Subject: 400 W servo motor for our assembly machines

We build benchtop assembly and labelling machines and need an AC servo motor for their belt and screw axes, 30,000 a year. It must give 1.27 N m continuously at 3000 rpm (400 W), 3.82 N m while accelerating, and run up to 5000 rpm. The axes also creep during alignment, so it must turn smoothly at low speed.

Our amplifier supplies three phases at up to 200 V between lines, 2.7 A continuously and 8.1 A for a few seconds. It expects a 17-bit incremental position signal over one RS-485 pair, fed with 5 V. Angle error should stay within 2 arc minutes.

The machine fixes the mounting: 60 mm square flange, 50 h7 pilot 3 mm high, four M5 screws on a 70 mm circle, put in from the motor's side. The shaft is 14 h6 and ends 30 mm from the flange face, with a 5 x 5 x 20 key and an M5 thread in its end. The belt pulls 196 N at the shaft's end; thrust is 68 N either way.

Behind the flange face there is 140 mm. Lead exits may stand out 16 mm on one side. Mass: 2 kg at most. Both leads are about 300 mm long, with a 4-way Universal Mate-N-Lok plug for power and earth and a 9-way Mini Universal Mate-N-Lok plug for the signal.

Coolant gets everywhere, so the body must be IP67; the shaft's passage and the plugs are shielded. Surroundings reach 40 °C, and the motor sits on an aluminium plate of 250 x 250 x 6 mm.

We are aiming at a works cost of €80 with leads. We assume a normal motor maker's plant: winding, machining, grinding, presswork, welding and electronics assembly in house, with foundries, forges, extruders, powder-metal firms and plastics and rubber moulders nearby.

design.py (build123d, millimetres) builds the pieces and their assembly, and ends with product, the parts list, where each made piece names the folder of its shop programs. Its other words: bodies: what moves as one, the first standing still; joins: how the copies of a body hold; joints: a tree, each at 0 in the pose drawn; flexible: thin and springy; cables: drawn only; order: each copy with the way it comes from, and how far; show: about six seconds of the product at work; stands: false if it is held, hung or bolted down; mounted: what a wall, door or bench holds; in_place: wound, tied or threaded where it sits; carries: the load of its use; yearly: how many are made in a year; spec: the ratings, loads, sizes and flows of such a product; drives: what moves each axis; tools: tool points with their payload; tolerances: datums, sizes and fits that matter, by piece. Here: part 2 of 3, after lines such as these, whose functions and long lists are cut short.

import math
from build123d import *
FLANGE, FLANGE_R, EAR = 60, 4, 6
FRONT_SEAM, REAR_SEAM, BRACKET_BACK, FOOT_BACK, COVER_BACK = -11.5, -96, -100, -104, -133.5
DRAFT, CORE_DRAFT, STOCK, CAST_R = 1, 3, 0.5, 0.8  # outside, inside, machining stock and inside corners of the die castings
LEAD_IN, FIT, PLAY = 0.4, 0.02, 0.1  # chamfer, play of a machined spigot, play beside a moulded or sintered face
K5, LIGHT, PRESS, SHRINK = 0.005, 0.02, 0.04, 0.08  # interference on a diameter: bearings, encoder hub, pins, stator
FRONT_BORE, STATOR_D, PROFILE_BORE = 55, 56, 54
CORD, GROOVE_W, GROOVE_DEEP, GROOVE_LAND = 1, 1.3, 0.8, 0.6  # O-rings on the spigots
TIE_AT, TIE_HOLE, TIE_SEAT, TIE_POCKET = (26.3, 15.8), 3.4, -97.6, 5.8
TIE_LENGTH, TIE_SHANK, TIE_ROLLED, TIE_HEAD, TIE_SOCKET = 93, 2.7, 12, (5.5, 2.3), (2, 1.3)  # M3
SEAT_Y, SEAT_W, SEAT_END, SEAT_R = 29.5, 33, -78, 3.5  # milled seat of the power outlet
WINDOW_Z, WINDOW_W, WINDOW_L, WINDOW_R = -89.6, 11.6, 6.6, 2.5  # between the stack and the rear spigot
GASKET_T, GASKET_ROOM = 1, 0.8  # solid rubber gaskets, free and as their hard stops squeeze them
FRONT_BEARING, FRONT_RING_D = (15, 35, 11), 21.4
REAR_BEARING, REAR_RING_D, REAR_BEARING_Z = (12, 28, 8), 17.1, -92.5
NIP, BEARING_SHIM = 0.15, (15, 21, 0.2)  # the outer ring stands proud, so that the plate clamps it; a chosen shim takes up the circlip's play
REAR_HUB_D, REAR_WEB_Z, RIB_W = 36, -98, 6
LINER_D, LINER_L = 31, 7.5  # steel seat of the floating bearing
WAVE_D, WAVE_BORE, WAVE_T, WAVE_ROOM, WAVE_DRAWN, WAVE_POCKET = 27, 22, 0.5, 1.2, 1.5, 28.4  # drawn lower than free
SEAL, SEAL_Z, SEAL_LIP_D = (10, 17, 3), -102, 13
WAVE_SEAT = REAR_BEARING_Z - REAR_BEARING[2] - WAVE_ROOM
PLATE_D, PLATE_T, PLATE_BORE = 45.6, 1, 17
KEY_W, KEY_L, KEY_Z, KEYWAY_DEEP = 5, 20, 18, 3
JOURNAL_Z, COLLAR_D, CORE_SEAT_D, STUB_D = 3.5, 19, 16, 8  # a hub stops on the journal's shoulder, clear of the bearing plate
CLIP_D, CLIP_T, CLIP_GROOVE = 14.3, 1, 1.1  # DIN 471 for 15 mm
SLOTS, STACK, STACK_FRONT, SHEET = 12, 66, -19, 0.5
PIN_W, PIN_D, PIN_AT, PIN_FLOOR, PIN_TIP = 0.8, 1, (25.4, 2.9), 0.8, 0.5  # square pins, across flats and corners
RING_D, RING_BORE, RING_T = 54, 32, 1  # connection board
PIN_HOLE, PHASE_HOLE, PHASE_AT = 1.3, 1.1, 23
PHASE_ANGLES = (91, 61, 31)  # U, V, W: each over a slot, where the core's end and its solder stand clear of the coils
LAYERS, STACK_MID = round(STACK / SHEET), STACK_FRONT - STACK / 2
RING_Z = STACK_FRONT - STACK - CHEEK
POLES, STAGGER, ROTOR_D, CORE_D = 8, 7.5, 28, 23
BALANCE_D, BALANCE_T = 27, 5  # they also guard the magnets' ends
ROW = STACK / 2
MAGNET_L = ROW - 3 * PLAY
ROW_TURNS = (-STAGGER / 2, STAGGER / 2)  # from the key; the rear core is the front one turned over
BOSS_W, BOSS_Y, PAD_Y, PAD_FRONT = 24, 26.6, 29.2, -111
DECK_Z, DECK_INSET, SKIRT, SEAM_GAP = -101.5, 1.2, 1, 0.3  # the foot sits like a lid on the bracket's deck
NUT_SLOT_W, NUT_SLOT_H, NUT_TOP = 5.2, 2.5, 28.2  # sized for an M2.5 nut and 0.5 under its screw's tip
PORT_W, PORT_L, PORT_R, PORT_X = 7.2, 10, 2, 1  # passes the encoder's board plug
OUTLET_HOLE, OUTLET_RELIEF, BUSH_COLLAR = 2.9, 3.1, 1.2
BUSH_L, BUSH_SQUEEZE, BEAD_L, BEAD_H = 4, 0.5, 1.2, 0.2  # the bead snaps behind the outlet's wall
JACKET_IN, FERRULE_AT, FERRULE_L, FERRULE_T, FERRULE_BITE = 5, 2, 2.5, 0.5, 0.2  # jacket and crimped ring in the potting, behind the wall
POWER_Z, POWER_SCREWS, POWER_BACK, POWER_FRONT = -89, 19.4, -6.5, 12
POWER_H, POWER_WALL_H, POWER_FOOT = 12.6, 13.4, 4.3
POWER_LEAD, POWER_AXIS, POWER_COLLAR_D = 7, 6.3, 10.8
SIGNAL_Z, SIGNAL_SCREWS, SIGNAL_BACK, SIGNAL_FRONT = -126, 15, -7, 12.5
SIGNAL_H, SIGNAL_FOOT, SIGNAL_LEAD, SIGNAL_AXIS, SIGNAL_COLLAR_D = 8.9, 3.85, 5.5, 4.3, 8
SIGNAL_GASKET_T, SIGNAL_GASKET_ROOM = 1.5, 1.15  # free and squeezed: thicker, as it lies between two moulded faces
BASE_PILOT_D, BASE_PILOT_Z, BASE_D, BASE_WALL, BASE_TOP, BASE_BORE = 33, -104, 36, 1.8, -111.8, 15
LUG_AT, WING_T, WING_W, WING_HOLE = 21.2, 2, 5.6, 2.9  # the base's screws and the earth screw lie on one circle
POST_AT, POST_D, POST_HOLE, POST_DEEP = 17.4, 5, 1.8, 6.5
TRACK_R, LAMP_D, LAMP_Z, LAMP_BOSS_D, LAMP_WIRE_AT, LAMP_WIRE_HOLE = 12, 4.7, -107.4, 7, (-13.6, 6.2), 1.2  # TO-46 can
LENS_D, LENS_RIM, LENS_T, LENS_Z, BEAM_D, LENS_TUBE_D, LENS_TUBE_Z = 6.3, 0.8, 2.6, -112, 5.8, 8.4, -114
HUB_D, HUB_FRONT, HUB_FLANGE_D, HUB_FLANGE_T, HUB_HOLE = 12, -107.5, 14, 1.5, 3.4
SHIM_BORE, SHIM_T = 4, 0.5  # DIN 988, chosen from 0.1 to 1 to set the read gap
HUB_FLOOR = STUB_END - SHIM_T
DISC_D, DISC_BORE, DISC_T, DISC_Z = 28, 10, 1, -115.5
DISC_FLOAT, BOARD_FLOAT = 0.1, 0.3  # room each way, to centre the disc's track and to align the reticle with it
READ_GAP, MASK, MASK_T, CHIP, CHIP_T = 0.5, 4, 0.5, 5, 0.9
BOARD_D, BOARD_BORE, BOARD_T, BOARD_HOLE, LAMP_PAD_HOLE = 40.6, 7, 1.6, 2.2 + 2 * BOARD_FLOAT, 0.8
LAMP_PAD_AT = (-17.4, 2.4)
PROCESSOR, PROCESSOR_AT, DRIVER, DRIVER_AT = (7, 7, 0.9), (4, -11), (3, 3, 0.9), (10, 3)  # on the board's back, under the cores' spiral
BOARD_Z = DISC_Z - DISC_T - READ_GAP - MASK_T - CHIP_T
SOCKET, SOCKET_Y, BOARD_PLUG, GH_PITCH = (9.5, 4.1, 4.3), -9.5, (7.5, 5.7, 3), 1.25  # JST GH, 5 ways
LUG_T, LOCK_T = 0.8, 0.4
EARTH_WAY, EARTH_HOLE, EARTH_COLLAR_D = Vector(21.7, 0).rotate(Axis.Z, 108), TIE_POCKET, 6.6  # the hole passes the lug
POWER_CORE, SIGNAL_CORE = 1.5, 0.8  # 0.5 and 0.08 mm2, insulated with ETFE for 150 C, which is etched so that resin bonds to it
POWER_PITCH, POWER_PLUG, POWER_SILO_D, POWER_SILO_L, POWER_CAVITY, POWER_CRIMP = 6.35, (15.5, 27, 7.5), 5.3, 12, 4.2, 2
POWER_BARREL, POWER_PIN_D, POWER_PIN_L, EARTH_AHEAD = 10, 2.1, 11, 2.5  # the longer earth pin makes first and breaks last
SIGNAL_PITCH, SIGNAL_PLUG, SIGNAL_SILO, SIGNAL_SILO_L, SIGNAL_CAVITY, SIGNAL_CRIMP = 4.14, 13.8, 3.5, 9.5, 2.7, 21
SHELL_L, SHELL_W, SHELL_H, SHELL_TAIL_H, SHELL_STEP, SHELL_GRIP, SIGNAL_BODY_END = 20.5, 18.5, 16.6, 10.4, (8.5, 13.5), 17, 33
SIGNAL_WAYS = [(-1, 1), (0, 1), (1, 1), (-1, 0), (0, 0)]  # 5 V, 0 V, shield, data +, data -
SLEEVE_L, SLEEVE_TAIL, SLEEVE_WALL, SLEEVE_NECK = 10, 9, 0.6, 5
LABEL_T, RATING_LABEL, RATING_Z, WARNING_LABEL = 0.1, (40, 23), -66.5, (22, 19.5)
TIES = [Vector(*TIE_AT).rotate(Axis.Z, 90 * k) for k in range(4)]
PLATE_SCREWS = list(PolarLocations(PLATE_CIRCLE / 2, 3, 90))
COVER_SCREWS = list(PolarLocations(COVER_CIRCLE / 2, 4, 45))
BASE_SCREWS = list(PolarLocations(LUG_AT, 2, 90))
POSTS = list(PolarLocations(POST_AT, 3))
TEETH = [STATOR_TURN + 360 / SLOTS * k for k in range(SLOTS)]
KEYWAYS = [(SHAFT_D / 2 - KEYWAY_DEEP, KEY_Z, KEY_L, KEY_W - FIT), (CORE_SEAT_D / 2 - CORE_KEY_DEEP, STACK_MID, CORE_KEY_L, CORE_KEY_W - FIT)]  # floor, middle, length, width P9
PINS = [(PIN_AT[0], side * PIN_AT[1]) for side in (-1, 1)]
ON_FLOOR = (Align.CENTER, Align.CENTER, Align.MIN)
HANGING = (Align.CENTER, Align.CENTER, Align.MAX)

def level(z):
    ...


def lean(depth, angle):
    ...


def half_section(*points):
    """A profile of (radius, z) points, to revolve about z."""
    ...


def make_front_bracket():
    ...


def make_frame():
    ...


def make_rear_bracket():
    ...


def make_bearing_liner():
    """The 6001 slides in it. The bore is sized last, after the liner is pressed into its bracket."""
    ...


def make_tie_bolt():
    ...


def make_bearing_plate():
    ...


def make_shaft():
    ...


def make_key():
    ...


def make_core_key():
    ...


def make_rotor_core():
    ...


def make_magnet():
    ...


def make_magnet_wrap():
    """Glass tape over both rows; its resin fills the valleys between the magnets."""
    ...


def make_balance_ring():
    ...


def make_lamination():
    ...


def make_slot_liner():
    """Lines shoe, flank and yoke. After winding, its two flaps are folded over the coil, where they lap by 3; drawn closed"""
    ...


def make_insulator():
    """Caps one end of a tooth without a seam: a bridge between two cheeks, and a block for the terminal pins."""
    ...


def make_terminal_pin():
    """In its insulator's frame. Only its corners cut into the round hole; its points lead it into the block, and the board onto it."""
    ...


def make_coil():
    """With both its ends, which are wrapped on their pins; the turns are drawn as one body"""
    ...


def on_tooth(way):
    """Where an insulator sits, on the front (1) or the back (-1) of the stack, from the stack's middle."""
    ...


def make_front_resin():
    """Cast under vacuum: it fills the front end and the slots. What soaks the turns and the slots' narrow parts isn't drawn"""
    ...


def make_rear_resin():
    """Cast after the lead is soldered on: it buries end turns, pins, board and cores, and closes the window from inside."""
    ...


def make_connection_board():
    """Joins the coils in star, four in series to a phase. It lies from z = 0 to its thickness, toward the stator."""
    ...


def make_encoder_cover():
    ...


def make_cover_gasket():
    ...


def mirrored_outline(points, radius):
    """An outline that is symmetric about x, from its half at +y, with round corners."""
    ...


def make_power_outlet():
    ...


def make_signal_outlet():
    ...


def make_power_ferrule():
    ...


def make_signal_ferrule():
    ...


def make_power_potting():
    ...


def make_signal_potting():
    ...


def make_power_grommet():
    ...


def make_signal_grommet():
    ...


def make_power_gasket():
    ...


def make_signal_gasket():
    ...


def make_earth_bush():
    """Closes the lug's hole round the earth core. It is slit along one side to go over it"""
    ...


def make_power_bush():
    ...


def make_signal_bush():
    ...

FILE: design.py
def make_encoder_base():
    """Sits on the rear bracket's pilot, holds lamp and lens under the disc and the board above it."""
    ceiling, pilot = BASE_TOP + BASE_WALL, BASE_PILOT_D / 2 + 0.08
    with BuildPart() as base:
        revolve(half_section((0, DECK_Z), (BASE_D / 2, DECK_Z), (BASE_D / 2 - lean(BASE_TOP - DECK_Z, DRAFT), BASE_TOP), (0, BASE_TOP)))
        with BuildSketch(level(DECK_Z)):
            SlotCenterToCenter(2 * LUG_AT, WING_W, rotation=90)
            with Locations(*BASE_SCREWS):
                Circle(WING_HOLE / 2, mode=Mode.SUBTRACT)
        extrude(amount=-WING_T)
        with Locations(level(DECK_Z)):
            with Locations(*POSTS):
                Cone(POST_D / 2 - 0.2, POST_D / 2 + 0.1, DECK_Z - BOARD_Z, align=HANGING)
        with Locations((-TRACK_R, 0, BASE_TOP)):
            Cylinder(LENS_TUBE_D / 2, BASE_TOP - LENS_TUBE_Z, align=HANGING)
        revolve(half_section((0, DECK_Z), (pilot, DECK_Z), (pilot, BASE_PILOT_Z), (pilot - 0.15, ceiling), (BASE_BORE / 2, ceiling), (BASE_BORE / 2, BASE_TOP), (0, BASE_TOP)), mode=Mode.SUBTRACT)
        with BuildSketch(level(ceiling)):
            with Locations((-TRACK_R, 0)):
                Circle(LAMP_BOSS_D / 2)
                Rectangle(pilot - TRACK_R, LAMP_BOSS_D, align=(Align.MAX, Align.CENTER))
        extrude(amount=LAMP_Z - ceiling)
        can, lens = LAMP_D / 2 + 0.03, LENS_D / 2 + 0.03
        light_way = half_section((0, LAMP_Z), (can, LAMP_Z), (can, ceiling), (BEAM_D / 2, ceiling), (BEAM_D / 2, LENS_Z), (lens, LENS_Z), (lens, LENS_TUBE_Z), (0, LENS_TUBE_Z))
        revolve(Pos(-TRACK_R, 0, 0) * light_way, Axis((-TRACK_R, 0, 0), (0, 0, 1)), mode=Mode.SUBTRACT)
        with Locations(level(ceiling)):
            with Locations(LAMP_WIRE_AT, (LAMP_WIRE_AT[0], -LAMP_WIRE_AT[1])):
                Cylinder(LAMP_WIRE_HOLE / 2, BASE_WALL, align=HANGING, mode=Mode.SUBTRACT)
        with Locations(level(BOARD_Z)):
            with Locations(*POSTS):
                Cone(POST_HOLE / 2 + 0.03, POST_HOLE / 2 - 0.04, POST_DEEP, align=ON_FLOOR, mode=Mode.SUBTRACT)
    return base.part


def hub_profile():
    """(radius, z) from the hub's mouth over its flange to the step round which the disc is centred."""
    body, flange, step, c = HUB_D / 2, HUB_FLANGE_D / 2, DISC_BORE / 2 - DISC_FLOAT, 0.3
    return [(body - c, HUB_FRONT), (body, HUB_FRONT - c), (body, DISC_Z + HUB_FLANGE_T), (flange, DISC_Z + HUB_FLANGE_T), (flange, DISC_Z),
            (step, DISC_Z), (step, DISC_Z - DISC_T + c), (step - c, DISC_Z - DISC_T)]


def make_encoder_hub():
    with BuildPart() as hub:
        revolve(half_section(*hub_profile(), (HUB_HOLE / 2, DISC_Z - DISC_T), (HUB_HOLE / 2, HUB_FLOOR), (STUB_D / 2, HUB_FLOOR),
                             (STUB_D / 2, HUB_FRONT - LEAD_IN), (STUB_D / 2 + LEAD_IN, HUB_FRONT)))
    return hub.part


def make_code_disc():
    with BuildPart() as disc:
        Cylinder(DISC_D / 2, DISC_T, align=HANGING)
        Hole(DISC_BORE / 2)
        chamfer(disc.edges().filter_by(GeomType.CIRCLE), 0.2)
    return disc.part


def make_slit_plate():
    with BuildPart() as plate:
        Box(MASK, MASK, MASK_T, align=HANGING)
    return plate.part


def make_receiver():
    with BuildPart() as chip:
        Box(CHIP, CHIP, CHIP_T, align=HANGING)
    return chip.part


def make_processor():
    with BuildPart() as chip:
        Box(*PROCESSOR, align=ON_FLOOR)
    return chip.part


def make_line_driver():
    with BuildPart() as chip:
        Box(*DRIVER, align=ON_FLOOR)
    return chip.part


def make_encoder_board():
    """Its top faces the cover; it is turned over about x."""
    with BuildPart() as board:
        with BuildSketch():
            Circle(BOARD_D / 2)
            Circle(BOARD_BORE / 2, mode=Mode.SUBTRACT)
            with Locations(*POSTS):
                Circle(BOARD_HOLE / 2, mode=Mode.SUBTRACT)
            with Locations(LAMP_PAD_AT, (LAMP_PAD_AT[0], -LAMP_PAD_AT[1])):
                Circle(LAMP_PAD_HOLE / 2, mode=Mode.SUBTRACT)
        extrude(amount=BOARD_T)
    return board.part


def make_board_socket():
    """Its mouth looks toward +y."""
    with BuildPart() as socket:
        Box(*SOCKET, align=ON_FLOOR)
        with Locations((0, -SOCKET[1] / 2 + 0.8, SOCKET[2] / 2)):
            Box(BOARD_PLUG[0] - PRESS, BOARD_PLUG[1], BOARD_PLUG[2] - PRESS, align=(Align.CENTER, Align.MIN, Align.CENTER), mode=Mode.SUBTRACT)
    return socket.part


def make_board_plug():
    with BuildPart() as plug:
        with Locations((0, -SOCKET[1] / 2 + 0.8, SOCKET[2] / 2)):
            Box(*BOARD_PLUG, align=(Align.CENTER, Align.MIN, Align.CENTER))
        with Locations((0, SOCKET[1] / 2, SOCKET[2] / 2)):
            Box(4, 2, SOCKET[2] / 2, align=(Align.CENTER, Align.MIN, Align.MIN))  # latch
        with Locations((0, plug.part.bounding_box().max.Y, SOCKET[2] / 2)):
            with GridLocations(GH_PITCH, 0, 5, 1):
                Box(0.9, 2, 1.4, mode=Mode.SUBTRACT)  # wire cavities
    return plug.part


def make_lamp():
    """A TO-46 can with a flat window, on its flange at z = 0."""
    with BuildPart() as lamp:
        Cylinder(LAMP_D / 2, 2.7, align=ON_FLOOR)
        fillet(lamp.edges().sort_by(Axis.Z)[-1], 0.3)
        Cylinder(5.4 / 2, 0.3, align=HANGING)
        with GridLocations(2.54, 0, 2, 1):
            Cylinder(0.45 / 2, 2.3, align=HANGING)
    return lamp.part


def make_lens():
    """Its flat side, at z = 0, faces the lamp. The asphere is drawn as a sphere"""
    r, crown = LENS_D / 2, LENS_T - LENS_RIM
    with BuildPart() as lens:
        with BuildSketch(Plane.XZ):
            with BuildLine():
                Polyline((0, LENS_T), (0, 0), (r, 0), (r, LENS_RIM))
                RadiusArc((0, LENS_T), (r, LENS_RIM), (r ** 2 + crown ** 2) / (2 * crown))
            make_face()
        revolve()
    return lens.part


def make_earth_lug():
    """A ring terminal for M3, its barrel toward +y."""
    with BuildPart() as lug:
        with BuildSketch():
            Circle(2.75)
            Rectangle(2.6, 8, align=(Align.CENTER, Align.MIN))
            Circle(1.6, mode=Mode.SUBTRACT)
        extrude(amount=LUG_T)
        with BuildSketch(Plane.ZX.offset(4)):
            with Locations((1.5, 0)):
                Circle(1.4)
        extrude(amount=4)
    return lug.part


def bearing_ring(bearing, split_d, inner):
    """One ring of a sealed deep-groove bearing. The row of balls is drawn as a bead on the outer ring"""
    bore, outside, width = bearing
    with BuildPart() as ring:
        Cylinder((split_d if inner else outside) / 2, width, align=ON_FLOOR)
        Hole((bore if inner else split_d + 0.1) / 2)
        chamfer(ring.edges().filter_by(GeomType.CIRCLE), 0.3)
        with Locations((0, 0, width / 2)):
            Torus((bore + outside) / 4, (outside - bore) / 7.2 + (FIT if inner else 0), mode=Mode.SUBTRACT if inner else Mode.ADD)
    return ring.part


def make_front_inner_ring():
    return bearing_ring(FRONT_BEARING, FRONT_RING_D, True)


def make_front_outer_ring():
    return bearing_ring(FRONT_BEARING, FRONT_RING_D, False)


def make_rear_inner_ring():
    return bearing_ring(REAR_BEARING, REAR_RING_D, True)


def make_rear_outer_ring():
    return bearing_ring(REAR_BEARING, REAR_RING_D, False)


def make_snap_ring():
    with BuildPart() as ring:
        with BuildSketch():
            with Locations((0, -0.5)):
                Circle(CLIP_D / 2 + 1.7)
            with Locations((-2, 8.6), (2, 8.6)):
                Circle(1.7)
                Circle(0.85, mode=Mode.SUBTRACT)
            Circle(CLIP_D / 2, mode=Mode.SUBTRACT)
            Rectangle(1, CLIP_D, align=(Align.CENTER, Align.MIN), mode=Mode.SUBTRACT)
        extrude(amount=CLIP_T)
    return ring.part


def make_wave_washer():
    """Three waves about z = 0, drawn a little into the faces that they press on."""
    rise = (WAVE_DRAWN - WAVE_T) / 2
    rims = [Edge.make_spline([Vector(d / 2, 0, rise * math.cos(math.radians(3 * a)) - WAVE_T / 2).rotate(Axis.Z, a) for a in range(0, 360, 15)], periodic=True) for d in (WAVE_BORE, WAVE_D)]
    with BuildPart() as washer:
        add(Solid.extrude(Face.make_surface_from_curves(*rims), Vector(0, 0, WAVE_T)))
    return washer.part


def make_lip_seal():
    lip, rim, width = SEAL[0] / 2 - 0.15, SEAL[1] / 2 + 0.05, SEAL[2]
    with BuildPart() as seal:
        revolve(half_section((lip + 0.8, 0), (rim - 0.4, 0), (rim, 0.4), (rim, width), (rim - 1, width), (rim - 1, 1), (lip + 1.4, 1), (lip + 0.9, width - 0.4), (lip, width - 0.8)))
    return seal.part


def o_ring(bore):
    with BuildPart() as ring:
        Torus((bore + CORD) / 2, CORD / 2)
    return ring.part


def make_front_o_ring():
    return o_ring(FRONT_BORE - 2 * CORD)


def make_rear_o_ring():
    return o_ring(STATOR_D - 2 * CORD)


def pan_screw(d, length):
    """ISO 7045, with its cross recess."""
    head, high = {2: (4, 1.6), 2.2: (4.2, 1.8), 2.5: (5, 2.1), 3: (5.6, 2.4)}[d]
    with BuildPart() as screw:
        Cylinder(head / 2, high, align=ON_FLOOR)
        fillet(screw.edges().sort_by(Axis.Z)[-1], high * 0.55)
        Cylinder(d / 2, length, align=HANGING)
        chamfer(screw.edges().sort_by(Axis.Z)[0], d / 8)
        with BuildSketch(level(high)):
            Rectangle(d, d / 4)
            Rectangle(d / 4, d)
        extrude(amount=-high / 2, mode=Mode.SUBTRACT)
    return screw.part


def make_hub_screw():
    with BuildPart() as screw:
        Cylinder(5.5 / 2, 3, align=ON_FLOOR)
        Cylinder(3 / 2, 8, align=HANGING)
        with BuildSketch(level(3)):
            RegularPolygon(2.5 / 2, 6, major_radius=False)
        extrude(amount=-1.6, mode=Mode.SUBTRACT)
    return screw.part


def make_earth_screw():
    """ISO 7380 M3 x 6."""
    with BuildPart() as screw:
        revolve(half_section((0, -6), (1.15, -6), (1.5, -5.65), (1.5, 0), (2.85, 0), (2.85, 0.25), (2.6, 0.65), (2, 1.25), (1.2, 1.65), (0, 1.65)))
        with BuildSketch(level(1.65)):
            RegularPolygon(2 / 2, 6, major_radius=False)
        extrude(amount=-1.1, mode=Mode.SUBTRACT)
    return screw.part


def make_lock_washer():
    """DIN 6798 A for M3; its teeth are drawn flat"""
    with BuildPart() as washer:
        with BuildSketch():
            Circle(6 / 2)
            Circle(3.2 / 2, mode=Mode.SUBTRACT)
            with PolarLocations(6 / 2, 9):
                Rectangle(1.4, 0.3, mode=Mode.SUBTRACT)
        extrude(amount=LOCK_T)
    return washer.part


def make_bearing_shim():
    bore, outside, thickness = BEARING_SHIM
    with BuildPart() as shim:
        Cylinder(outside / 2, thickness, align=ON_FLOOR)
        Hole((bore + PLAY) / 2)
    return shim.part


def make_hub_shim():
    with BuildPart() as shim:
        Cylinder((STUB_D - PLAY) / 2, SHIM_T, align=ON_FLOOR)
        Hole(SHIM_BORE / 2)
    return shim.part


def make_outlet_nut():
    with BuildPart() as nut:
        with BuildSketch():
            RegularPolygon(5 / 2, 6, major_radius=False)
            Circle(2.5 / 2, mode=Mode.SUBTRACT)
        extrude(amount=2)
    return nut.part


def make_power_plug():
    """From its wire end at x = 0 toward +x: body, four silos, and a latch on each side."""
    length, width, high = POWER_PLUG
    latch_y = width / 2 + 3.5
    with BuildPart() as plug:
        Box(length, width, high, align=(Align.MIN, Align.CENTER, Align.CENTER))
        with BuildSketch(Plane.YZ.offset(length)):
            with GridLocations(POWER_PITCH, 0, 4, 1):
                Circle(POWER_SILO_D / 2)
            with GridLocations(3 * POWER_PITCH, 0, 2, 1):
                Rectangle(POWER_SILO_D, POWER_SILO_D / 2, align=(Align.CENTER, Align.MIN))  # keyed outer silos
        extrude(amount=POWER_SILO_L)
        with BuildSketch() as latch:
            Polygon((length - 3, width / 2), (length, width / 2), (length, latch_y), (length + 10, latch_y), (length + 10, latch_y + 0.8), (length + 7, latch_y + 2.2),
                    (length + 7, latch_y + 1.3), (3, latch_y + 1.3), (3, latch_y), (length - 3, latch_y), align=None)
            mirror(latch.sketch_local, Plane.XZ)
        extrude(amount=high / 2, both=True)
        with Locations((0, 0, high / 2)):
            Box(1.5, 2 * POWER_PITCH, 2.5, align=(Align.MIN, Align.CENTER, Align.MIN))  # strain-relief tab
            with Locations((0, -1.5 * POWER_PITCH, 0)):
                Box(length, 1, 1, align=(Align.MIN, Align.CENTER, Align.MIN))  # polarising rib
        with BuildSketch(Plane.YZ):
            with GridLocations(POWER_PITCH, 0, 4, 1):
                Circle(POWER_CAVITY / 2)
        extrude(amount=length + POWER_SILO_L, mode=Mode.SUBTRACT)
    return plug.part


def contact(cavity, barrel, tip_d, tip):
    with BuildPart() as pin:
        Cylinder(cavity / 2, barrel, align=ON_FLOOR)
        Cylinder(tip_d / 2, barrel + tip, align=ON_FLOOR)
        chamfer(pin.edges().sort_by(Axis.Z)[-1], tip_d / 4)
    return pin.part


def make_power_contact():
    return contact(POWER_CAVITY, POWER_BARREL, POWER_PIN_D, POWER_PIN_L)


def make_earth_contact():
    return contact(POWER_CAVITY, POWER_BARREL, POWER_PIN_D, POWER_PIN_L + EARTH_AHEAD)


def make_signal_contact():
    return contact(SIGNAL_CAVITY, 9, 1, 9)


def make_signal_plug():
    """In its shell's frame: body, nine silos, and the latch underneath."""
    with BuildPart() as plug:
        with BuildSketch(Plane.YZ.offset(SHELL_GRIP)):
            RectangleRounded(SIGNAL_PLUG, SIGNAL_PLUG, 0.5)
        extrude(amount=SIGNAL_BODY_END - SHELL_GRIP)
        with BuildSketch(Plane.YZ.offset(SIGNAL_BODY_END)):
            with GridLocations(SIGNAL_PITCH, SIGNAL_PITCH, 3, 3):
                RectangleRounded(SIGNAL_SILO, SIGNAL_SILO, 0.7)
        extrude(amount=SIGNAL_SILO_L)
        side, end = -SIGNAL_PLUG / 2, SIGNAL_BODY_END
        with BuildSketch(Plane.XZ):
            Polygon((end, side), (end - 2, side), (end - 2, side - 1.6), (end - 8, side - 1.6), (end - 8, side - 3.6), (end - 6.5, side - 2.8), (end + 6, side - 2.8),
                    (end + 7, side - 1.6), (end + 5, side - 0.5), (end + 5, side - 1.6), (end, side - 1.6), align=None)
        extrude(amount=2, both=True)
        with BuildSketch(Plane.YZ):
            with GridLocations(SIGNAL_PITCH, SIGNAL_PITCH, 3, 3):
                Circle(SIGNAL_CAVITY / 2)
        extrude(amount=end + SIGNAL_SILO_L, mode=Mode.SUBTRACT)
    return plug.part


def make_plug_shell():
    """The plug's back shell, whose two screws clamp the jacket; its halves are drawn as one"""
    tail, nose = SHELL_TAIL_H / 2, SHELL_H / 2
    with BuildPart() as shell:
        extrude(Plane.XZ * mirrored_outline([(0, tail), (SHELL_STEP[0], tail), (SHELL_STEP[1], nose), (SHELL_L, nose)], 0.7), SHELL_W / 2, both=True)
        extrude(Plane.XZ * mirrored_outline([(SHELL_STEP[0], tail - 1.5), (SHELL_STEP[1] + 0.5, SIGNAL_PLUG / 2), (SHELL_L + 1, SIGNAL_PLUG / 2)], 0.3), SIGNAL_PLUG / 2, both=True, mode=Mode.SUBTRACT)
        with BuildSketch(Plane.YZ):
            Circle(SIGNAL_LEAD / 2)
        extrude(amount=SHELL_STEP[1], mode=Mode.SUBTRACT)
        Box(4, 8, 7, mode=Mode.SUBTRACT)
        with Locations((SHELL_STEP[0] / 2, 0, tail)):
            with GridLocations(0, 12, 1, 2):
                Cylinder(2.4, 2.4, align=HANGING, mode=Mode.SUBTRACT)
                with Locations((0, 0, -2.4)):
                    add(pan_screw(2, 2))
        with Locations((SHELL_L / 2, 0, 0)):
            with GridLocations(0, SHELL_W, 1, 2):
                Box(SHELL_L, 0.6, 0.3, mode=Mode.SUBTRACT)  # seam
    return shell.part


def make_lead_sleeve():
    """Shrunk over the end of the power lead's jacket, which lies at z = 0, and down onto its cores."""
    inside = [(POWER_LEAD / 2, -SLEEVE_L), (POWER_LEAD / 2, 0), (SLEEVE_NECK / 2, SLEEVE_TAIL / 2), (SLEEVE_NECK / 2, SLEEVE_TAIL)]
    with BuildPart() as sleeve:
        revolve(half_section(*inside, *[(r + SLEEVE_WALL, z) for r, z in inside[::-1]]))
    return sleeve.part


def label(size, radius):
    with BuildPart() as film:
        with BuildSketch():
            RectangleRounded(*size, radius)
        extrude(amount=LABEL_T)
    return film.part


def make_rating_label():
    return label(RATING_LABEL, 1)


def make_warning_label():
    return label(WARNING_LABEL, 2)


MOTOR = Plane((0, 0, FLANGE / 2), x_dir=(0, 0, 1), z_dir=(1, 0, 0)).location
OVER = Rot(180, 0, 0)
POWER_OUTLET = MOTOR * Plane.ZX.offset(SEAT_Y + GASKET_ROOM).location * Pos(POWER_Z, 0, 0)
SIGNAL_OUTLET = MOTOR * Plane.ZX.offset(PAD_Y + SIGNAL_GASKET_ROOM).location * Pos(SIGNAL_Z, 0, 0)
BOARD = MOTOR * Pos(0, 0, BOARD_Z) * OVER
EARTH_LUG = Pos(-LUG_AT, 0, DECK_Z) * OVER * Rot(0, 0, 192)
POWER_END = Pos(-45, 94, POWER_PLUG[2] / 2) * Rot(0, 0, 168)
SIGNAL_END = Pos(-3.5, 83, 8.8) * Rot(0, 0, 125) * Rot(0, -4, 0)
SLEEVE = Plane((-10, 73.5, 10.6), z_dir=(-0.87, 0.48, -0.12)).location
ALONG_X = Rot(0, 90, 0)
GASKET_DROP = (GASKET_T + GASKET_ROOM) / 2
SIGNAL_GASKET_DROP = (SIGNAL_GASKET_T + SIGNAL_GASKET_ROOM) / 2

if __name__ == "__main__":
    lamination, insulator, coil, magnet = make_lamination(), make_insulator(), make_coil(), make_magnet()
    slot_liner, terminal_pin = make_slot_liner(), make_terminal_pin()
    rotor_core, balance_ring, outlet_nut = make_rotor_core(), make_balance_ring(), make_outlet_nut()
    plate_screw, tie_bolt, cover_screw = pan_screw(2, 5), make_tie_bolt(), pan_screw(3, 6)
    outlet_screw, base_screw, board_screw = pan_screw(2.5, 8), pan_screw(2.5, 6), pan_screw(2.2, 6.5)
    power_contact, signal_contact = make_power_contact(), make_signal_contact()
    stack_back, groove = STACK_FRONT - STACK, GROOVE_LAND + GROOVE_W / 2
    assembly = Compound(children=[
        MOTOR * make_frame(),  # Frame-1
        MOTOR * make_front_bracket(),  # Front bracket-1
        MOTOR * make_rear_bracket(),  # Rear bracket-1
        MOTOR * make_encoder_cover(),  # Encoder cover-1
        MOTOR * make_bearing_plate(),  # Bearing plate-1
        MOTOR * make_shaft(),  # Shaft-1
        MOTOR * Plane.ZX.offset(KEYWAYS[0][0]).location * Pos(KEY_Z, 0, 0) * make_key(),  # Key-1
        MOTOR * Plane.ZX.offset(KEYWAYS[1][0]).location * Pos(STACK_MID, 0, 0) * make_core_key(),  # Core key-1
        *[MOTOR * Pos(0, 0, STACK_MID) * Rot(0, flip, 0) * rotor_core for flip in (180, 0)],  # Rotor core
        *[MOTOR * Pos(0, 0, stack_back + row * ROW + (ROW - MAGNET_L) / 2) * Rot(0, 0, ROW_TURNS[row] + 360 / POLES * k) * magnet for row in range(2) for k in range(POLES)],  # Magnet
        MOTOR * Pos(0, 0, stack_back) * make_magnet_wrap(),  # Magnet wrap-1
        *[MOTOR * Pos(0, 0, z) * balance_ring for z in (STACK_FRONT, stack_back - BALANCE_T)],  # Balance ring
        MOTOR * Pos(0, 0, -FRONT_BEARING[2]) * make_front_inner_ring(),  # Front inner ring-1
        MOTOR * Pos(0, 0, -FRONT_BEARING[2]) * make_front_outer_ring(),  # Front outer ring-1
        MOTOR * Pos(0, 0, REAR_BEARING_Z - REAR_BEARING[2]) * make_rear_inner_ring(),  # Rear inner ring-1
        MOTOR * Pos(0, 0, REAR_BEARING_Z - REAR_BEARING[2]) * make_rear_outer_ring(),  # Rear outer ring-1
        MOTOR * Pos(0, 0, REAR_BEARING_Z - LINER_L) * make_bearing_liner(),  # Bearing liner-1
        MOTOR * make_bearing_shim(),  # Bearing shim-1
        MOTOR * Pos(0, 0, BEARING_SHIM[2]) * make_snap_ring(),  # Snap ring-1
        MOTOR * Pos(0, 0, WAVE_SEAT + WAVE_ROOM / 2) * make_wave_washer(),  # Wave washer-1
        MOTOR * Pos(0, 0, SEAL_Z - SEAL[2]) * make_lip_seal(),  # Lip seal-1
        MOTOR * Pos(0, 0, FRONT_SEAM - groove) * make_front_o_ring(),  # Front O-ring-1
        MOTOR * Pos(0, 0, REAR_SEAM + groove) * make_rear_o_ring(),  # Rear O-ring-1
        *[MOTOR * Rot(0, 0, angle) * Pos(0, 0, STACK_MID) * on_tooth(way) * insulator for angle in TEETH for way in (1, -1)],  # Insulator
        *[MOTOR * Rot(0, 0, angle) * Pos(0, 0, STACK_MID) * on_tooth(-1) * Pos(x, y) * terminal_pin for angle in TEETH for x, y in PINS],  # Terminal pin
        *[MOTOR * Rot(0, 0, angle) * Pos(0, 0, STACK_MID) * Rot(flip, 0, 0) * slot_liner for angle in TEETH for flip in (0, 180)],  # Slot liner
        *[MOTOR * Rot(0, 0, angle) * Pos(0, 0, STACK_MID) * coil for angle in TEETH],  # Coil
        MOTOR * Pos(0, 0, STACK_MID) * make_front_resin(),  # Front resin-1
        MOTOR * Pos(0, 0, STACK_MID) * make_rear_resin(),  # Rear resin-1
        MOTOR * Pos(0, 0, RING_Z - RING_T) * make_connection_board(),  # Connection board-1
        MOTOR * Pos(EARTH_WAY.X, EARTH_WAY.Y, DECK_Z) * OVER * make_earth_bush(),  # Earth bush-1
        MOTOR * EARTH_LUG * make_earth_lug(),  # Earth lug-1
        MOTOR * EARTH_LUG * Pos(0, 0, LUG_T) * make_lock_washer(),  # Lock washer-1
        MOTOR * EARTH_LUG * Pos(0, 0, LUG_T + LOCK_T) * make_earth_screw(),  # Earth screw-1
        MOTOR * make_encoder_base(),  # Encoder base-1
        MOTOR * Pos(-TRACK_R, 0, LAMP_Z) * OVER * Rot(0, 0, 90) * make_lamp(),  # Lamp-1
        MOTOR * Pos(-TRACK_R, 0, LENS_Z) * OVER * make_lens(),  # Lens-1
        MOTOR * Pos(0, 0, HUB_FLOOR) * make_hub_shim(),  # Hub shim-1
        MOTOR * make_encoder_hub(),  # Encoder hub-1
        MOTOR * Pos(0, 0, DISC_Z) * make_code_disc(),  # Code disc-1
        MOTOR * Pos(0, 0, DISC_Z - DISC_T) * OVER * make_hub_screw(),  # Hub screw-1
        BOARD * make_encoder_board(),  # Encoder board-1
        BOARD * Pos(-TRACK_R, 0, 0) * make_receiver(),  # Receiver-1
        BOARD * Pos(-TRACK_R, 0, -CHIP_T) * make_slit_plate(),  # Slit plate-1
        BOARD * Pos(0, -SOCKET_Y, BOARD_T) * make_board_socket(),  # Board socket-1
        BOARD * Pos(0, -SOCKET_Y, BOARD_T) * make_board_plug(),  # Board plug-1
        BOARD * Pos(*PROCESSOR_AT, BOARD_T) * make_processor(),  # Processor-1
        BOARD * Pos(*DRIVER_AT, BOARD_T) * make_line_driver(),  # Line driver-1
        MOTOR * Pos(0, 0, DECK_Z - GASKET_T) * make_cover_gasket(),  # Cover gasket-1
        POWER_OUTLET * make_power_outlet(),  # Power outlet-1
        POWER_OUTLET * make_power_potting(),  # Power potting-1
        POWER_OUTLET * Pos(0, 0, -GASKET_DROP) * make_power_gasket(),  # Power gasket-1
        POWER_OUTLET * Pos(WINDOW_Z - POWER_Z, 0, -GASKET_ROOM) * make_power_grommet(),  # Power grommet-1

        POWER_OUTLET * Pos(POWER_FRONT, 0, POWER_AXIS) * ALONG_X * make_power_bush(),  # Power bush-1
        POWER_OUTLET * Pos(POWER_FRONT, 0, POWER_AXIS) * ALONG_X * make_power_ferrule(),  # Power ferrule-1
        SIGNAL_OUTLET * make_signal_outlet(),  # Signal outlet-1
        SIGNAL_OUTLET * make_signal_potting(),  # Signal potting-1
        SIGNAL_OUTLET * Pos(0, 0, -SIGNAL_GASKET_DROP) * make_signal_gasket(),  # Signal gasket-1
        SIGNAL_OUTLET * Pos(PORT_X, 0, -SIGNAL_GASKET_ROOM) * make_signal_grommet(),  # Signal grommet-1
        SIGNAL_OUTLET * Pos(SIGNAL_FRONT, 0, SIGNAL_AXIS) * ALONG_X * make_signal_bush(),  # Signal bush-1
        SIGNAL_OUTLET * Pos(SIGNAL_FRONT, 0, SIGNAL_AXIS) * ALONG_X * make_signal_ferrule(),  # Signal ferrule-1
        *[MOTOR * Pos(0, 0, PLATE_T) * place * plate_screw for place in PLATE_SCREWS],  # Plate screw
        *[MOTOR * Pos(p.X, p.Y, TIE_SEAT) * OVER * tie_bolt for p in TIES],  # Tie bolt
        *[MOTOR * Pos(0, 0, FOOT_BACK) * place * OVER * cover_screw for place in COVER_SCREWS],  # Cover screw
        *[MOTOR * Pos(0, 0, DECK_Z - WING_T) * place * OVER * base_screw for place in BASE_SCREWS],  # Base screw
        *[BOARD * Pos(0, 0, BOARD_T) * place * board_screw for place in POSTS],  # Board screw
        *[POWER_OUTLET * Pos(0, side * POWER_SCREWS / 2, POWER_FOOT) * outlet_screw for side in (-1, 1)],  # Outlet screw
        *[SIGNAL_OUTLET * Pos(0, side * SIGNAL_SCREWS / 2, SIGNAL_FOOT) * outlet_screw for side in (-1, 1)],  # Outlet screw
        *[SIGNAL_OUTLET * Pos(0, side * SIGNAL_SCREWS / 2, NUT_TOP - PAD_Y - SIGNAL_GASKET_ROOM - 2) * outlet_nut for side in (-1, 1)],  # Outlet nut
        POWER_END * make_power_plug(),  # Power plug-1
        *[POWER_END * Pos(POWER_CRIMP, (k - 1.5) * POWER_PITCH, 0) * ALONG_X * power_contact for k in range(3)],  # Power contact
        POWER_END * Pos(POWER_CRIMP, 1.5 * POWER_PITCH, 0) * ALONG_X * make_earth_contact(),  # Earth contact-1
        SLEEVE * make_lead_sleeve(),  # Lead sleeve-1
        SIGNAL_END * make_signal_plug(),  # Signal plug-1
        SIGNAL_END * make_plug_shell(),  # Plug shell-1
        *[SIGNAL_END * Pos(SIGNAL_CRIMP, y * SIGNAL_PITCH, z * SIGNAL_PITCH) * ALONG_X * signal_contact for y, z in SIGNAL_WAYS],  # Signal contact
        MOTOR * Pos(FLANGE / 2, 0, RATING_Z) * ALONG_X * make_rating_label(),  # Rating label-1
        MOTOR * Pos(0, 0, COVER_BACK) * OVER * make_warning_label(),  # Warning label-1
        *[MOTOR * Rot(0, 0, angle) * Pos(0, 0, stack_back + SHEET * k) * lamination for angle in TEETH for k in range(LAYERS)],  # Lamination
    ])


def copies(name, count, first=1):
    return [f"{name}-{k}" for k in range(first, first + count)]


def cable(d, finish, place, *points):
    """A lead through points that are given in the frame of place."""
    return {"d": d, "finish": finish, "through": [["housing", [round(v, 2) for v in (place * Pos(p)).position]] for p in points]}


def on_circle(radius, angle, z):
    return tuple(Vector(radius, 0, z).rotate(Axis.Z, angle))


def swing(u, v, radius, *angles):
    """(u, v) on an arc about that centre, at angles from +u toward +v."""
    return [(u + radius * math.cos(math.radians(a)), v + radius * math.sin(math.radians(a))) for a in angles]


def through_window(lane):
    """One of the power lead's four cores, in lanes from -x to +x: out of the jacket, through the grommet and onto the board's back."""
    x, radius = (lane - 1.5) * (POWER_CORE + PLAY), JACKET_END[1] - CORE_Z
    first, y = math.copysign(0.7 * POWER_CORE, x), JACKET_END[0] + (0.7 if lane in (0, 3) else -0.7) * POWER_CORE
    bend = swing(y - radius, JACKET_END[1], radius, 0, -30, -60, -90)
    return [*[(first + (x - first) * k / 3, *p) for k, p in enumerate(bend)], (x, STATOR_D / 2, CORE_Z), (x, PIN_AT[0], CORE_Z)]


def phase_core(colour, angle, lane):
    """It lies on the board's back up to its hole, into which its bared end is bent."""
    way = through_window(lane)
    radius = 3 * POWER_CORE + (3 - lane) * (POWER_CORE + PLAY)
    turn = [(*p, CORE_Z) for p in swing(way[-1][0] + radius, PIN_AT[0], radius, 210, 240, 265)] if lane > 1 else []
    return cable(POWER_CORE, colour, MOTOR, *way, *turn, on_circle(PHASE_AT, angle, CORE_Z))


def earth_core():
    """Up out of the resin, through its bush in the rear bracket, and in a slack arch round the encoder base to its lug."""
    x, y, _ = EARTH_WAY
    return cable(POWER_CORE, "green plastic", MOTOR, *through_window(0), (-3.3, 23, -92), (-5.2, 21.3, -94.2), (x, y, REAR_WEB_Z + BEAD_L), (x, y, DECK_Z - BUSH_COLLAR),
                 on_circle(21.5, 112, -107), on_circle(20.8, 123, -109.3), on_circle(20.1, 135, -108.3), on_circle(20.5, 145, -105),
                 *[(EARTH_LUG * Pos(0, along, 1.5)).position for along in (9.5, 8)])


def plug_core(colour, way):
    """From the sleeve to its contact in the power plug."""
    start = [(SLEEVE * Pos(0, (way - 1.5) * 0.8, z)).position for z in (0, SLEEVE_TAIL)]
    end = [(POWER_END * Pos(x, (way - 1.5) * POWER_PITCH, 0)).position for x in (-2, POWER_CRIMP)]
    return cable(POWER_CORE, colour, Pos(), *start, *end)


def encoder_core(colour, way):
    """From the jacket through the boss, and in a spiral over the board into the board plug, whose way 1 lies at +x.

    The 160 mm under the cover let it lie beside the motor while the plug goes in or out.
    """
    side, mouth, z = (2 - way) * GH_PITCH, SOCKET_Y + SOCKET[1] / 2 - 0.8 - BOARD_PLUG[1], BOARD_Z - BOARD_T - SOCKET[2] / 2
    down = [(-0.72 * side, *p) for p in swing(SIGNAL_JACKET_END[0] - 3, SIGNAL_JACKET_END[1], 3, 0, -45, -90)]
    port = down[-1][2]
    middle = [Vector(p) for p in ((0, PAD_Y, port), (0, 21, port), *[(*p, port) for p in swing(6, 18, 6, 180, 215)], *[on_circle(*p) for p in SERVICE_LOOP],
                                  *[(*p, z - rise) for p, rise in zip(swing(5, mouth, 5, -60, -100, -140, -180), (1.2, 0.5, 0.1, 0))], (0, mouth + 1, z), (0, mouth + 2, z))]
    beside = [p + (after - before).cross(Vector(0, 0, 1)).normalized() * side * (1 if k > len(middle) - 6 else 0.72)
              for k, (before, p, after) in enumerate(zip(middle, middle[1:], middle[2:]))]
    return cable(SIGNAL_CORE, colour, MOTOR, *down, (down[-1][0], PAD_Y, port), *beside)


def lamp_wire(colour, side):
    x, y = LAMP_WIRE_AT
    return cable(0.6, colour, MOTOR, (-TRACK_R, side * 1.27, LAMP_Z + 1.6), (-TRACK_R - 0.6, side * 3.5, LAMP_Z + 1.5), (x + 0.2, side * (y - 0.4), LAMP_Z), (x, side * y, LAMP_Z - 2.2),
                 (x, side * y, BASE_TOP - 0.5), (LAMP_PAD_AT[0], side * LAMP_PAD_AT[1], BOARD_Z + 1), (LAMP_PAD_AT[0], side * LAMP_PAD_AT[1], BOARD_Z))


JACKET_END = (SEAT_Y + GASKET_ROOM + POWER_AXIS, POWER_Z + POWER_FRONT - BUSH_L - JACKET_IN)  # y and z, in the potting
SIGNAL_JACKET_END = (PAD_Y + SIGNAL_GASKET_ROOM + SIGNAL_AXIS, SIGNAL_Z + SIGNAL_FRONT - BUSH_L - JACKET_IN)
CORE_Z = RING_Z - RING_T - (POWER_CORE + PLAY) / 2
PHASE_LANES = (1, 3, 2)  # U, V, W: no core crosses another
SERVICE_LOOP = [(13, 65, -125.6), (13, 30, -126), (13, -10, -126.4), (13, -50, -126.6), (13.5, -90, -126.8), (14.5, -130, -127.4), (16, -170, -128.2), (17.2, 150, -129),
                (18, 120, -129.5), (18.4, 90, -129.6), (18.4, 60, -129.4), (18.4, 30, -128.6), (18.4, 0, -127.4), (18.4, -25, -126), (18.5, -48, -124.5)]  # radius, angle, z
# Both leads are about 300 long up to their plugs. The signal lead turns up sharply from its outlet, to pass over the power outlet.
POWER_ROUTE = [(JACKET_END[1], -JACKET_END[0], 30), (-81, -JACKET_END[0], 30), (-75, -36.5, 30), (-57, -37.6, 29.2), (-38, -39.6, 28), (-20, -41.2, 26), (6, -42, 24), (21, -41, 22.5), (35, -38.5, 21), (46, -33.3, 19), (55.5, -24.5, 17),
               (61.5, -12, 15), (62.6, 1.5, 13.5), (58.2, 14.5, 12.5), (48.8, 27.7, 12.2), (35.8, 41.5, 12), (20.5, 54.5, 12.2), (8, 63.4, 12.2)]
SIGNAL_ROUTE = [(SIGNAL_JACKET_END[1], -SIGNAL_JACKET_END[0], 30), (-119, -SIGNAL_JACKET_END[0], 30), (-116, -SIGNAL_JACKET_END[0], 30), (-112.5, -SIGNAL_JACKET_END[0], 30.2), (-106, -35.3, 34), (-101.5, -36.5, 41), (-96, -37.3, 46), (-89, -37.3, 47.8), (-81, -36.5, 46.6), (-72, -35, 43.3), (-62, -33.5, 38), (-50, -32.9, 30.5),
                (-36, -32.9, 21.5), (-24, -33, 14.5), (-5, -33, 10), (8, -31.5, 6.2), (20, -28.7, 4), (33, -24.3, 3), (44, -17, 3), (50.5, -5.4, 3), (50.5, 11.7, 3), (46, 24.2, 3), (35.4, 41.3, 3), (21.6, 57.2, 3), (8, 70, 3.4)]
POWER_COLOURS = ["red plastic", "white plastic", "black plastic", "green plastic"]
SIGNAL_COLOURS = ["red plastic", "black plastic", "green plastic", "blue plastic", "white plastic"]

laminations = [copies("Lamination", LAYERS, tooth * LAYERS + 1) for tooth in range(SLOTS)]
magnets = [copies("Magnet", POLES, row * POLES + 1) for row in range(2)]
FRONT, BACK, LEAD_SIDE, UP = [1, 0, 0], [-1, 0, 0], [0, -1, 0], [0, 0, 1]
BLACK_SCREW = "blackened steel"  # black zinc plate
POTTING, RESIN = "silica-filled epoxy potting resin, class F, 1.8 g/cm3", "#c9b58a plastic"
POWER_PLUG_KIT = "Universal Mate-N-Lok plug, 4 ways, 600 V 15 A, with crimp pins"
SIGNAL_PLUG_KIT = "Mini Universal Mate-N-Lok plug, 9 ways, with crimp contacts and back shell"


def put(names, way, travel):
    return {"put": [names] if isinstance(names, str) else names, "from": way, "travel": travel}


def in_world(angle):
    """The way that points out from the shaft at this angle of the motor's own frame."""
    out = Vector(1, 0, 0).rotate(Axis.Z, angle)
    return [0, -out.Y, out.X]


def of_tooth(name, tooth):
    return copies(name, 2, 2 * tooth + 1)


def tooth_steps(tooth):
    """A stack leaves the die bonded. It is capped and lined, its coil is wound, and the ends are wrapped on the pins and dip-soldered."""
    front, rear = of_tooth("Insulator", tooth)
    flanks = [in_world(TEETH[tooth] + side) for side in (90, -90)]
    return {"group": f"tooth {tooth + 1}", "steps": [
        *[put(name, FRONT, 2) for name in laminations[tooth]],
        put(front, FRONT, 8), put(rear, BACK, 8), put(of_tooth("Terminal pin", tooth), BACK, 8),
        *[put(name, flank, 8) for name, flank in zip(of_tooth("Slot liner", tooth), flanks)],
        {"put": [f"Coil-{tooth + 1}"], "in_place": "wound"}]}


def magnet_step(row, pole):
    return put(magnets[row][pole], in_world(ROW_TURNS[row] + 360 / POLES * pole), 6)


def outlet_steps(lead):
    """The lead is drawn through its bush, the ferrule is crimped on and drawn back into the outlet, and that is cast full."""
    return {"group": f"{lead.lower()} outlet", "steps": [{"put": [f"{lead} outlet-1"]}, put(f"{lead} bush-1", FRONT, 10), put(f"{lead} ferrule-1", [0, 1, 0], 15),
                                                        {"put": [f"{lead} potting-1"], "in_place": "poured"}]}


product = {
    "name": "400 W AC servo motor, 60 mm flange",
    "yearly": 30000,
    "pieces": {
        "Frame": {"folder": "frame", "material": "aluminium 6063-T6", "finish": "black paint"},
        "Front bracket": {"folder": "front_bracket", "material": "aluminium A380", "finish": "black paint"},  # flange face and pilot are masked and stay bright
        "Rear bracket": {"folder": "rear_bracket", "material": "aluminium A380", "finish": "black paint"},  # deck and seam are masked: they carry the earth
        "Encoder cover": {"folder": "encoder_cover", "material": "PBT-GF30 V0", "finish": "black plastic"},
        "Bearing liner": {"folder": "bearing_liner", "material": "steel C45", "finish": "steel"},
        "Bearing plate": {"folder": "bearing_plate", "material": "steel DC01", "finish": "nickel"},
        "Tie bolt": {"folder": "tie_bolt", "material": "bolt steel 23MnB4", "finish": "zinc steel",
                     "threads": [{"male": True, "d": 3, "pitch": 0.5, "from": [0, 0, -TIE_LENGTH], "to": [0, 0, TIE_ROLLED - TIE_LENGTH]}]},
        "Shaft": {"folder": "shaft", "material": "steel C45", "finish": "steel"},
        "Rotor core": {"folder": "rotor_core", "material": "sintered steel", "finish": "steel"},
        "Balance ring": {"folder": "balance_ring", "material": "brass C360", "finish": "brass"},
        "Lamination": {"folder": "lamination", "material": "electrical steel M400-50A", "finish": "steel"},
        "Insulator": {"folder": "insulator", "material": "PBT-GF30 V0", "finish": "ivory plastic"},
        "Connection board": {"folder": "connection_board", "material": "FR4", "finish": "green plastic"},
        "Encoder base": {"folder": "encoder_base", "material": "PPS-GF40", "finish": "dark grey plastic"},
        "Encoder hub": {"folder": "encoder_hub", "material": "aluminium 6061-T6", "finish": "aluminium"},
        "Encoder board": {"folder": "encoder_board", "material": "FR4", "finish": "green plastic"},
        "Power outlet": {"folder": "power_outlet", "material": "PBT-GF30 V0", "finish": "black plastic"},
        "Signal outlet": {"folder": "signal_outlet", "material": "PBT-GF30 V0", "finish": "black plastic"},
        "Power bush": {"folder": "power_bush", "material": "rubber NBR", "finish": "black rubber"},
        "Signal bush": {"folder": "signal_bush", "material": "rubber NBR", "finish": "black rubber"},
        "Power grommet": {"folder": "power_grommet", "material": "rubber NBR", "finish": "black rubber"},
        "Signal grommet": {"folder": "signal_grommet", "material": "rubber NBR", "finish": "black rubber"},
        "Earth bush": {"folder": "earth_bush", "material": "rubber NBR", "finish": "black rubber"},
        "Cover gasket": {"folder": "cover_gasket", "material": "rubber NBR", "finish": "black rubber"},
        "Power gasket": {"folder": "power_gasket", "material": "rubber FKM", "finish": "black rubber"},  # it lies on the hottest part of the frame
        "Signal gasket": {"folder": "signal_gasket", "material": "rubber NBR", "finish": "black rubber"},
        "Rating label": {"folder": "rating_label", "material": "PET", "finish": "white plastic"},
        "Warning label": {"folder": "warning_label", "material": "PET", "finish": "white plastic"},
        "Coil": {"bought": "enamelled copper winding wire 0.53 mm, class 180, 46 turns", "material": "copper", "finish": "copper", "grams": 14.7},
        "Slot liner": {"bought": "aramid-polyester slot insulation paper 0.2 mm, class F", "material": "PET", "finish": "white plastic"},
        "Terminal pin": {"bought": "square coil terminal pin 0.8 x 0.8 x 5.2, tinned bronze", "material": "phosphor bronze", "finish": "tin"},
        "Front resin": {"bought": POTTING, "material": "epoxy resin", "finish": RESIN, "grams": 10.7},
        "Rear resin": {"bought": POTTING, "material": "epoxy resin", "finish": RESIN, "grams": 10.8},
        "Power potting": {"bought": POTTING, "material": "epoxy resin", "finish": RESIN, "grams": 2.2},
        "Signal potting": {"bought": POTTING, "material": "epoxy resin", "finish": RESIN, "grams": 1.2},
        "Power ferrule": {"bought": "crimp ferrule for a 7 mm jacket, 2.5 long", "material": "brass C260", "finish": "tin"},
        "Signal ferrule": {"bought": "crimp ferrule for a 5.5 mm jacket, 2.5 long", "material": "brass C260", "finish": "tin"},
        "Magnet": {"bought": "sintered NdFeB arc magnet N42SH, 8.6 x 2.5 x 32.7, nickel plated", "material": "neodymium", "finish": "nickel", "grams": 4.3},
        "Magnet wrap": {"bought": "glass-fibre banding tape 0.2 mm with epoxy resin", "material": "glass fibre", "finish": "clear", "grams": 8.1},
        "Key": {"bought": "parallel key DIN 6885 A 5 x 5 x 20", "material": "steel C45", "finish": "steel"},
        "Core key": {"bought": "parallel key DIN 6885 A 3 x 3 x 16", "material": "steel C45", "finish": "steel"},
        "Front inner ring": {"bought": "BEARING 6202", "grams": 13},
        "Front outer ring": {"bought": "BEARING 6202", "grams": 32},  # with balls, cage and seals
        "Rear inner ring": {"bought": "BEARING 6001", "grams": 6},
        "Rear outer ring": {"bought": "BEARING 6001", "grams": 16},
        "Snap ring": {"bought": "circlip DIN 471 15 x 1", "material": "spring steel", "finish": BLACK_SCREW, "flexible": True},
        "Bearing shim": {"bought": "shim ring DIN 988 15 x 21 x 0.2", "material": "steel", "finish": "steel"},
        "Wave washer": {"bought": "wave spring washer 22 x 27 x 0.5, 1.8 free, 110 N at 1.2, for a 6001 bearing", "material": "spring steel", "finish": "steel", "flexible": True},
        "Lip seal": {"bought": "rotary shaft lip seal 10 x 17 x 3, FKM, greased", "material": "rubber FKM", "finish": "black rubber"},
        "Front O-ring": {"bought": "ORING 53x1", "material": "rubber NBR"},
        "Rear O-ring": {"bought": "ORING 54x1", "material": "rubber NBR"},
        "Code disc": {"bought": "encoder code disc 28 x 10 x 1, chrome on glass, 1024 lines with index and pole tracks", "material": "glass", "finish": "clear"},
        "Hub shim": {"bought": "shim ring DIN 988 4 x 8 x 0.5", "material": "steel", "finish": "steel"},
        "Slit plate": {"bought": "encoder reticle 4 x 4 x 0.5, chrome on glass", "material": "glass", "finish": "clear"},
        "Receiver": {"bought": "encoder photodiode array, 3.3 V, 125 C, QFN 5 x 5", "finish": "black plastic", "grams": 0.1},
        "Processor": {"bought": "microcontroller with 12-bit converters, 3.3 V, 125 C, QFN 7 x 7", "finish": "black plastic", "grams": 0.1},
        "Line driver": {"bought": "RS-485 transceiver, 3.3 V, 125 C, SON 3 x 3", "finish": "black plastic", "grams": 0.03},
        "Lamp": {"bought": "point-source infrared LED 850 nm, 1.6 V 0.08 W, grade for 125 C, TO-46", "material": "steel", "finish": "nickel", "grams": 0.3},
        "Lens": {"bought": "aspheric collimating lens 6.3 mm, focal length 5", "material": "glass", "finish": "clear"},
        "Board socket": {"bought": "JST GH socket SM05B-GHS-TB, 5 ways", "material": "PA6", "finish": "ivory plastic"},
        "Board plug": {"bought": "JST GH plug GHR-05V-S, 5 ways", "material": "PA6", "finish": "white plastic"},
        "Earth lug": {"bought": "ring terminal M3 for 0.5 mm2, tinned copper", "material": "copper", "finish": "tin"},
        "Power plug": {"bought": POWER_PLUG_KIT, "material": "PA6", "finish": "white plastic"},
        "Power contact": {"bought": POWER_PLUG_KIT, "material": "brass C260", "finish": "tin", "grams": 0.5},
        "Earth contact": {"bought": POWER_PLUG_KIT, "material": "brass C260", "finish": "tin", "grams": 0.5},
        "Signal plug": {"bought": SIGNAL_PLUG_KIT, "material": "PA6", "finish": "black plastic"},
        "Plug shell": {"bought": SIGNAL_PLUG_KIT, "material": "PA6", "finish": "black plastic"},
        "Signal contact": {"bought": SIGNAL_PLUG_KIT, "material": "brass C260", "finish": "tin", "grams": 0.2},
        "Lead sleeve": {"bought": "heat-shrink sleeve 9 mm, polyolefin", "material": "rubber", "finish": "black rubber"},
        "Plate screw": {"bought": "ISO7045 M2x5"},
        "Cover screw": {"bought": "ISO7045 M3x6", "finish": BLACK_SCREW},
        "Outlet screw": {"bought": "ISO7045 M2.5x8", "finish": BLACK_SCREW},
        "Outlet nut": {"bought": "ISO4032 M2.5", "finish": BLACK_SCREW},
        "Earth screw": {"bought": "ISO7380 M3x6", "finish": "zinc steel"},
        "Lock washer": {"bought": "serrated lock washer DIN 6798 A 3.2", "material": "spring steel", "finish": "zinc steel"},
        "Base screw": {"bought": "ISO7045 M2.5x6"},
        "Board screw": {"bought": "TAPPING 2.2x6.5"},
        "Hub screw": {"bought": "ISO4762 M3x8"},
    },
    "bodies": {
        "housing": ["Frame-1"],
        "rotor": ["Shaft-1", "Key-1", "Core key-1", *copies("Rotor core", 2), *copies("Magnet", 2 * POLES), "Magnet wrap-1", *copies("Balance ring", 2),
                  "Front inner ring-1", "Rear inner ring-1", "Bearing shim-1", "Snap ring-1", "Hub shim-1", "Encoder hub-1", "Code disc-1", "Hub screw-1"],
    },
    "joins": [
        *[[a, b, "glue"] for stack in laminations for a, b in zip(stack, stack[1:])],  # self-bonding varnish
        *[[stack[LAYERS // 2], "Frame-1", "glue"] for stack in laminations],
        *[[name, f"Coil-{tooth + 1}", "glue"] for tooth in range(SLOTS) for name in (*of_tooth("Insulator", tooth), *of_tooth("Slot liner", tooth))],  # by the resin
        *[[name, *join] for tooth in range(SLOTS) for name in of_tooth("Terminal pin", tooth)
          for join in ((of_tooth("Insulator", tooth)[1], "press"), (f"Coil-{tooth + 1}", "solder"), ("Connection board-1", "solder"))],
        *[[name, "Frame-1", "glue"] for name in ("Front resin-1", "Rear resin-1")],
        *[[name, "Shaft-1", "press"] for name in ("Key-1", "Core key-1", "Front inner ring-1", "Rear inner ring-1", "Encoder hub-1")],
        *[[name, "Shaft-1", "glue"] for name in (*copies("Rotor core", 2), *copies("Balance ring", 2))],  # slip fits with retaining compound for 175 C
        ["Snap ring-1", "Shaft-1", "snap"],
        *[[name, f"Rotor core-{row + 1}", "glue"] for row in range(2) for name in magnets[row]],
        *[["Magnet wrap-1", name, "glue"] for row in magnets for name in row],
        ["Front outer ring-1", "Front bracket-1", "glue"],  # retaining compound against creep; the plate clamps the ring
        *[[name, "Rear bracket-1", "press"] for name in ("Bearing liner-1", "Lip seal-1", "Earth bush-1")],
        ["Code disc-1", "Encoder hub-1", "glue"],
        *[[name, "Encoder base-1", "glue"] for name in ("Lamp-1", "Lens-1")],
        ["Encoder board-1", "Encoder base-1", "glue"],  # a drop at each post keeps the alignment
        *[[name, "Encoder board-1", "solder"] for name in ("Receiver-1", "Processor-1", "Line driver-1")],
        ["Slit plate-1", "Receiver-1", "glue"],
        ["Board socket-1", "Encoder board-1", "solder"],
        ["Board plug-1", "Board socket-1", "press"],  # its contacts grip and its latch locks
        ["Power bush-1", "Power outlet-1", "press"],
        ["Signal bush-1", "Signal outlet-1", "press"],
        ["Power grommet-1", "Frame-1", "press"],
        ["Signal grommet-1", "Encoder cover-1", "press"],
        *[[f"{lead} potting-1", f"{lead} {name}-1", "glue"] for lead in ("Power", "Signal") for name in ("outlet", "ferrule")],
        *[[name, "Frame-1", "glue"] for name in copies("Outlet screw", 2)],  # thread sealant closes these two through holes
        ["Hub screw-1", "Shaft-1", "glue"],  # medium thread locker; the other machine screws but the earth's have it too and aren't listed
        ["Rating label-1", "Frame-1", "glue"],
        ["Warning label-1", "Encoder cover-1", "glue"],
    ],
    "joints": [{"name": "shaft", "type": "hinge", "on": "housing", "moves": "rotor", "at": [0, 0, FLANGE / 2], "axis": FRONT}],
    "drives": [{"joint": "shaft", "by": ["Coil-1", "Magnet-1"], "rated": 1.27, "peak": 3.82, "speed": 5000 * 6, "brake": False}],
    "tools": [{"on": "Shaft-1", "at": [KEY_Z, 0, FLANGE / 2], "payload_kg": 20}],
    # Rails, all from the servo amplifier in its cabinet:
    #   motor: three phases, switched from a bus of 280 to 325 V, up to 200 V between lines; 2.7 A, 8.1 A for seconds;
    #     it needs 115 V at the rated point, 165 V for the peak torque at 3000 rpm and 164 V unloaded at 5000; the peak torque holds to about 3800 rpm;
    #     power plug (600 V, 15 A), power lead (U red, V white, W black), connection board, terminal pins, coils
    #   earth: the power plug's long pin, green core, lug and screw on the rear bracket's deck
    #   encoder: 5 V, 0.15 A at most, and one RS-485 pair; signal plug, signal lead, board plug, encoder board
    #   on the encoder board: 3.3 V for the receiver, amplifiers, processor and line driver, and 5 V at up to 21 mA, regulated, for the lamp on its two wires
    # There is no brake, fan or winding sensor; the encoder's processor reports its own temperature, and the amplifier trips at 105 C.
    # The amplifier guards the motor against overcurrent. The stop button is wired to it: it brakes the motor and cuts the three phases.
    # The cores and the shield's drain run the whole length of their jackets; only their bared ends are drawn
    "cables": [
        cable(POWER_LEAD, "black rubber", Pos(), *POWER_ROUTE, *[(SLEEVE * Pos(0, 0, z)).position for z in (-SLEEVE_L, 0)]),
        *[phase_core(*phase) for phase in zip(POWER_COLOURS, PHASE_ANGLES, PHASE_LANES)],
        earth_core(),
        *[plug_core(colour, way) for way, colour in enumerate(POWER_COLOURS)],
        cable(SIGNAL_LEAD, "black rubber", Pos(), *SIGNAL_ROUTE, *[(SIGNAL_END * Pos(x, 0, 0)).position for x in (0, SHELL_STEP[0])]),
        *[encoder_core(colour, way) for way, colour in enumerate(SIGNAL_COLOURS)],
        *[cable(SIGNAL_CORE, colour, SIGNAL_END, (SHELL_STEP[0], y, z), (SHELL_GRIP, y * SIGNAL_PITCH, z * SIGNAL_PITCH), (SIGNAL_CRIMP, y * SIGNAL_PITCH, z * SIGNAL_PITCH))
          for colour, (y, z) in zip(SIGNAL_COLOURS, SIGNAL_WAYS)],
        lamp_wire("red plastic", 1),
        lamp_wire("black plastic", -1),
    ],
    "order": [
        {"put": ["Frame-1"]},
        {"group": "stator", "steps": [*[step for tooth in range(SLOTS) for step in (tooth_steps(tooth), put(f"@tooth {tooth + 1}", BACK, 84))],
                                      put("Connection board-1", BACK, 8)]},  # onto the pins; it is soldered and the winding tested in the open
        put("@stator", BACK, 89),  # into the frame at 150 C, on an arbor whose blade in a slot's mouth clocks it to the frame's sides
        {"put": ["Front resin-1"], "in_place": "poured"},
        put("Power grommet-1", LEAD_SIDE, 8),
        put("Power gasket-1", LEAD_SIDE, 10),
        outlet_steps("Power"),
        put("@power outlet", LEAD_SIDE, 15),
        put(copies("Outlet screw", 2), LEAD_SIDE, 20),  # the three phase cores are then soldered on the board's open back
        {"put": ["Rear resin-1"], "in_place": "poured"},
        # The liner is bored to size in the bracket, and both are washed, before the seals go in.
        {"group": "rear end", "steps": [{"put": ["Rear bracket-1"]}, put("Bearing liner-1", FRONT, 12), put("Lip seal-1", FRONT, 20), put("Rear O-ring-1", FRONT, 10)]},
        put("@rear end", BACK, 15),  # over the earth core and its lug
        {"group": "front end", "steps": [{"put": ["Front bracket-1"]}, put("Front O-ring-1", BACK, 10)]},
        put("@front end", FRONT, 15),
        put(copies("Tie bolt", 4), BACK, 104),
        put("Earth bush-1", BACK, 12), put("Earth lug-1", BACK, 10), put("Lock washer-1", BACK, 12), put("Earth screw-1", BACK, 15),
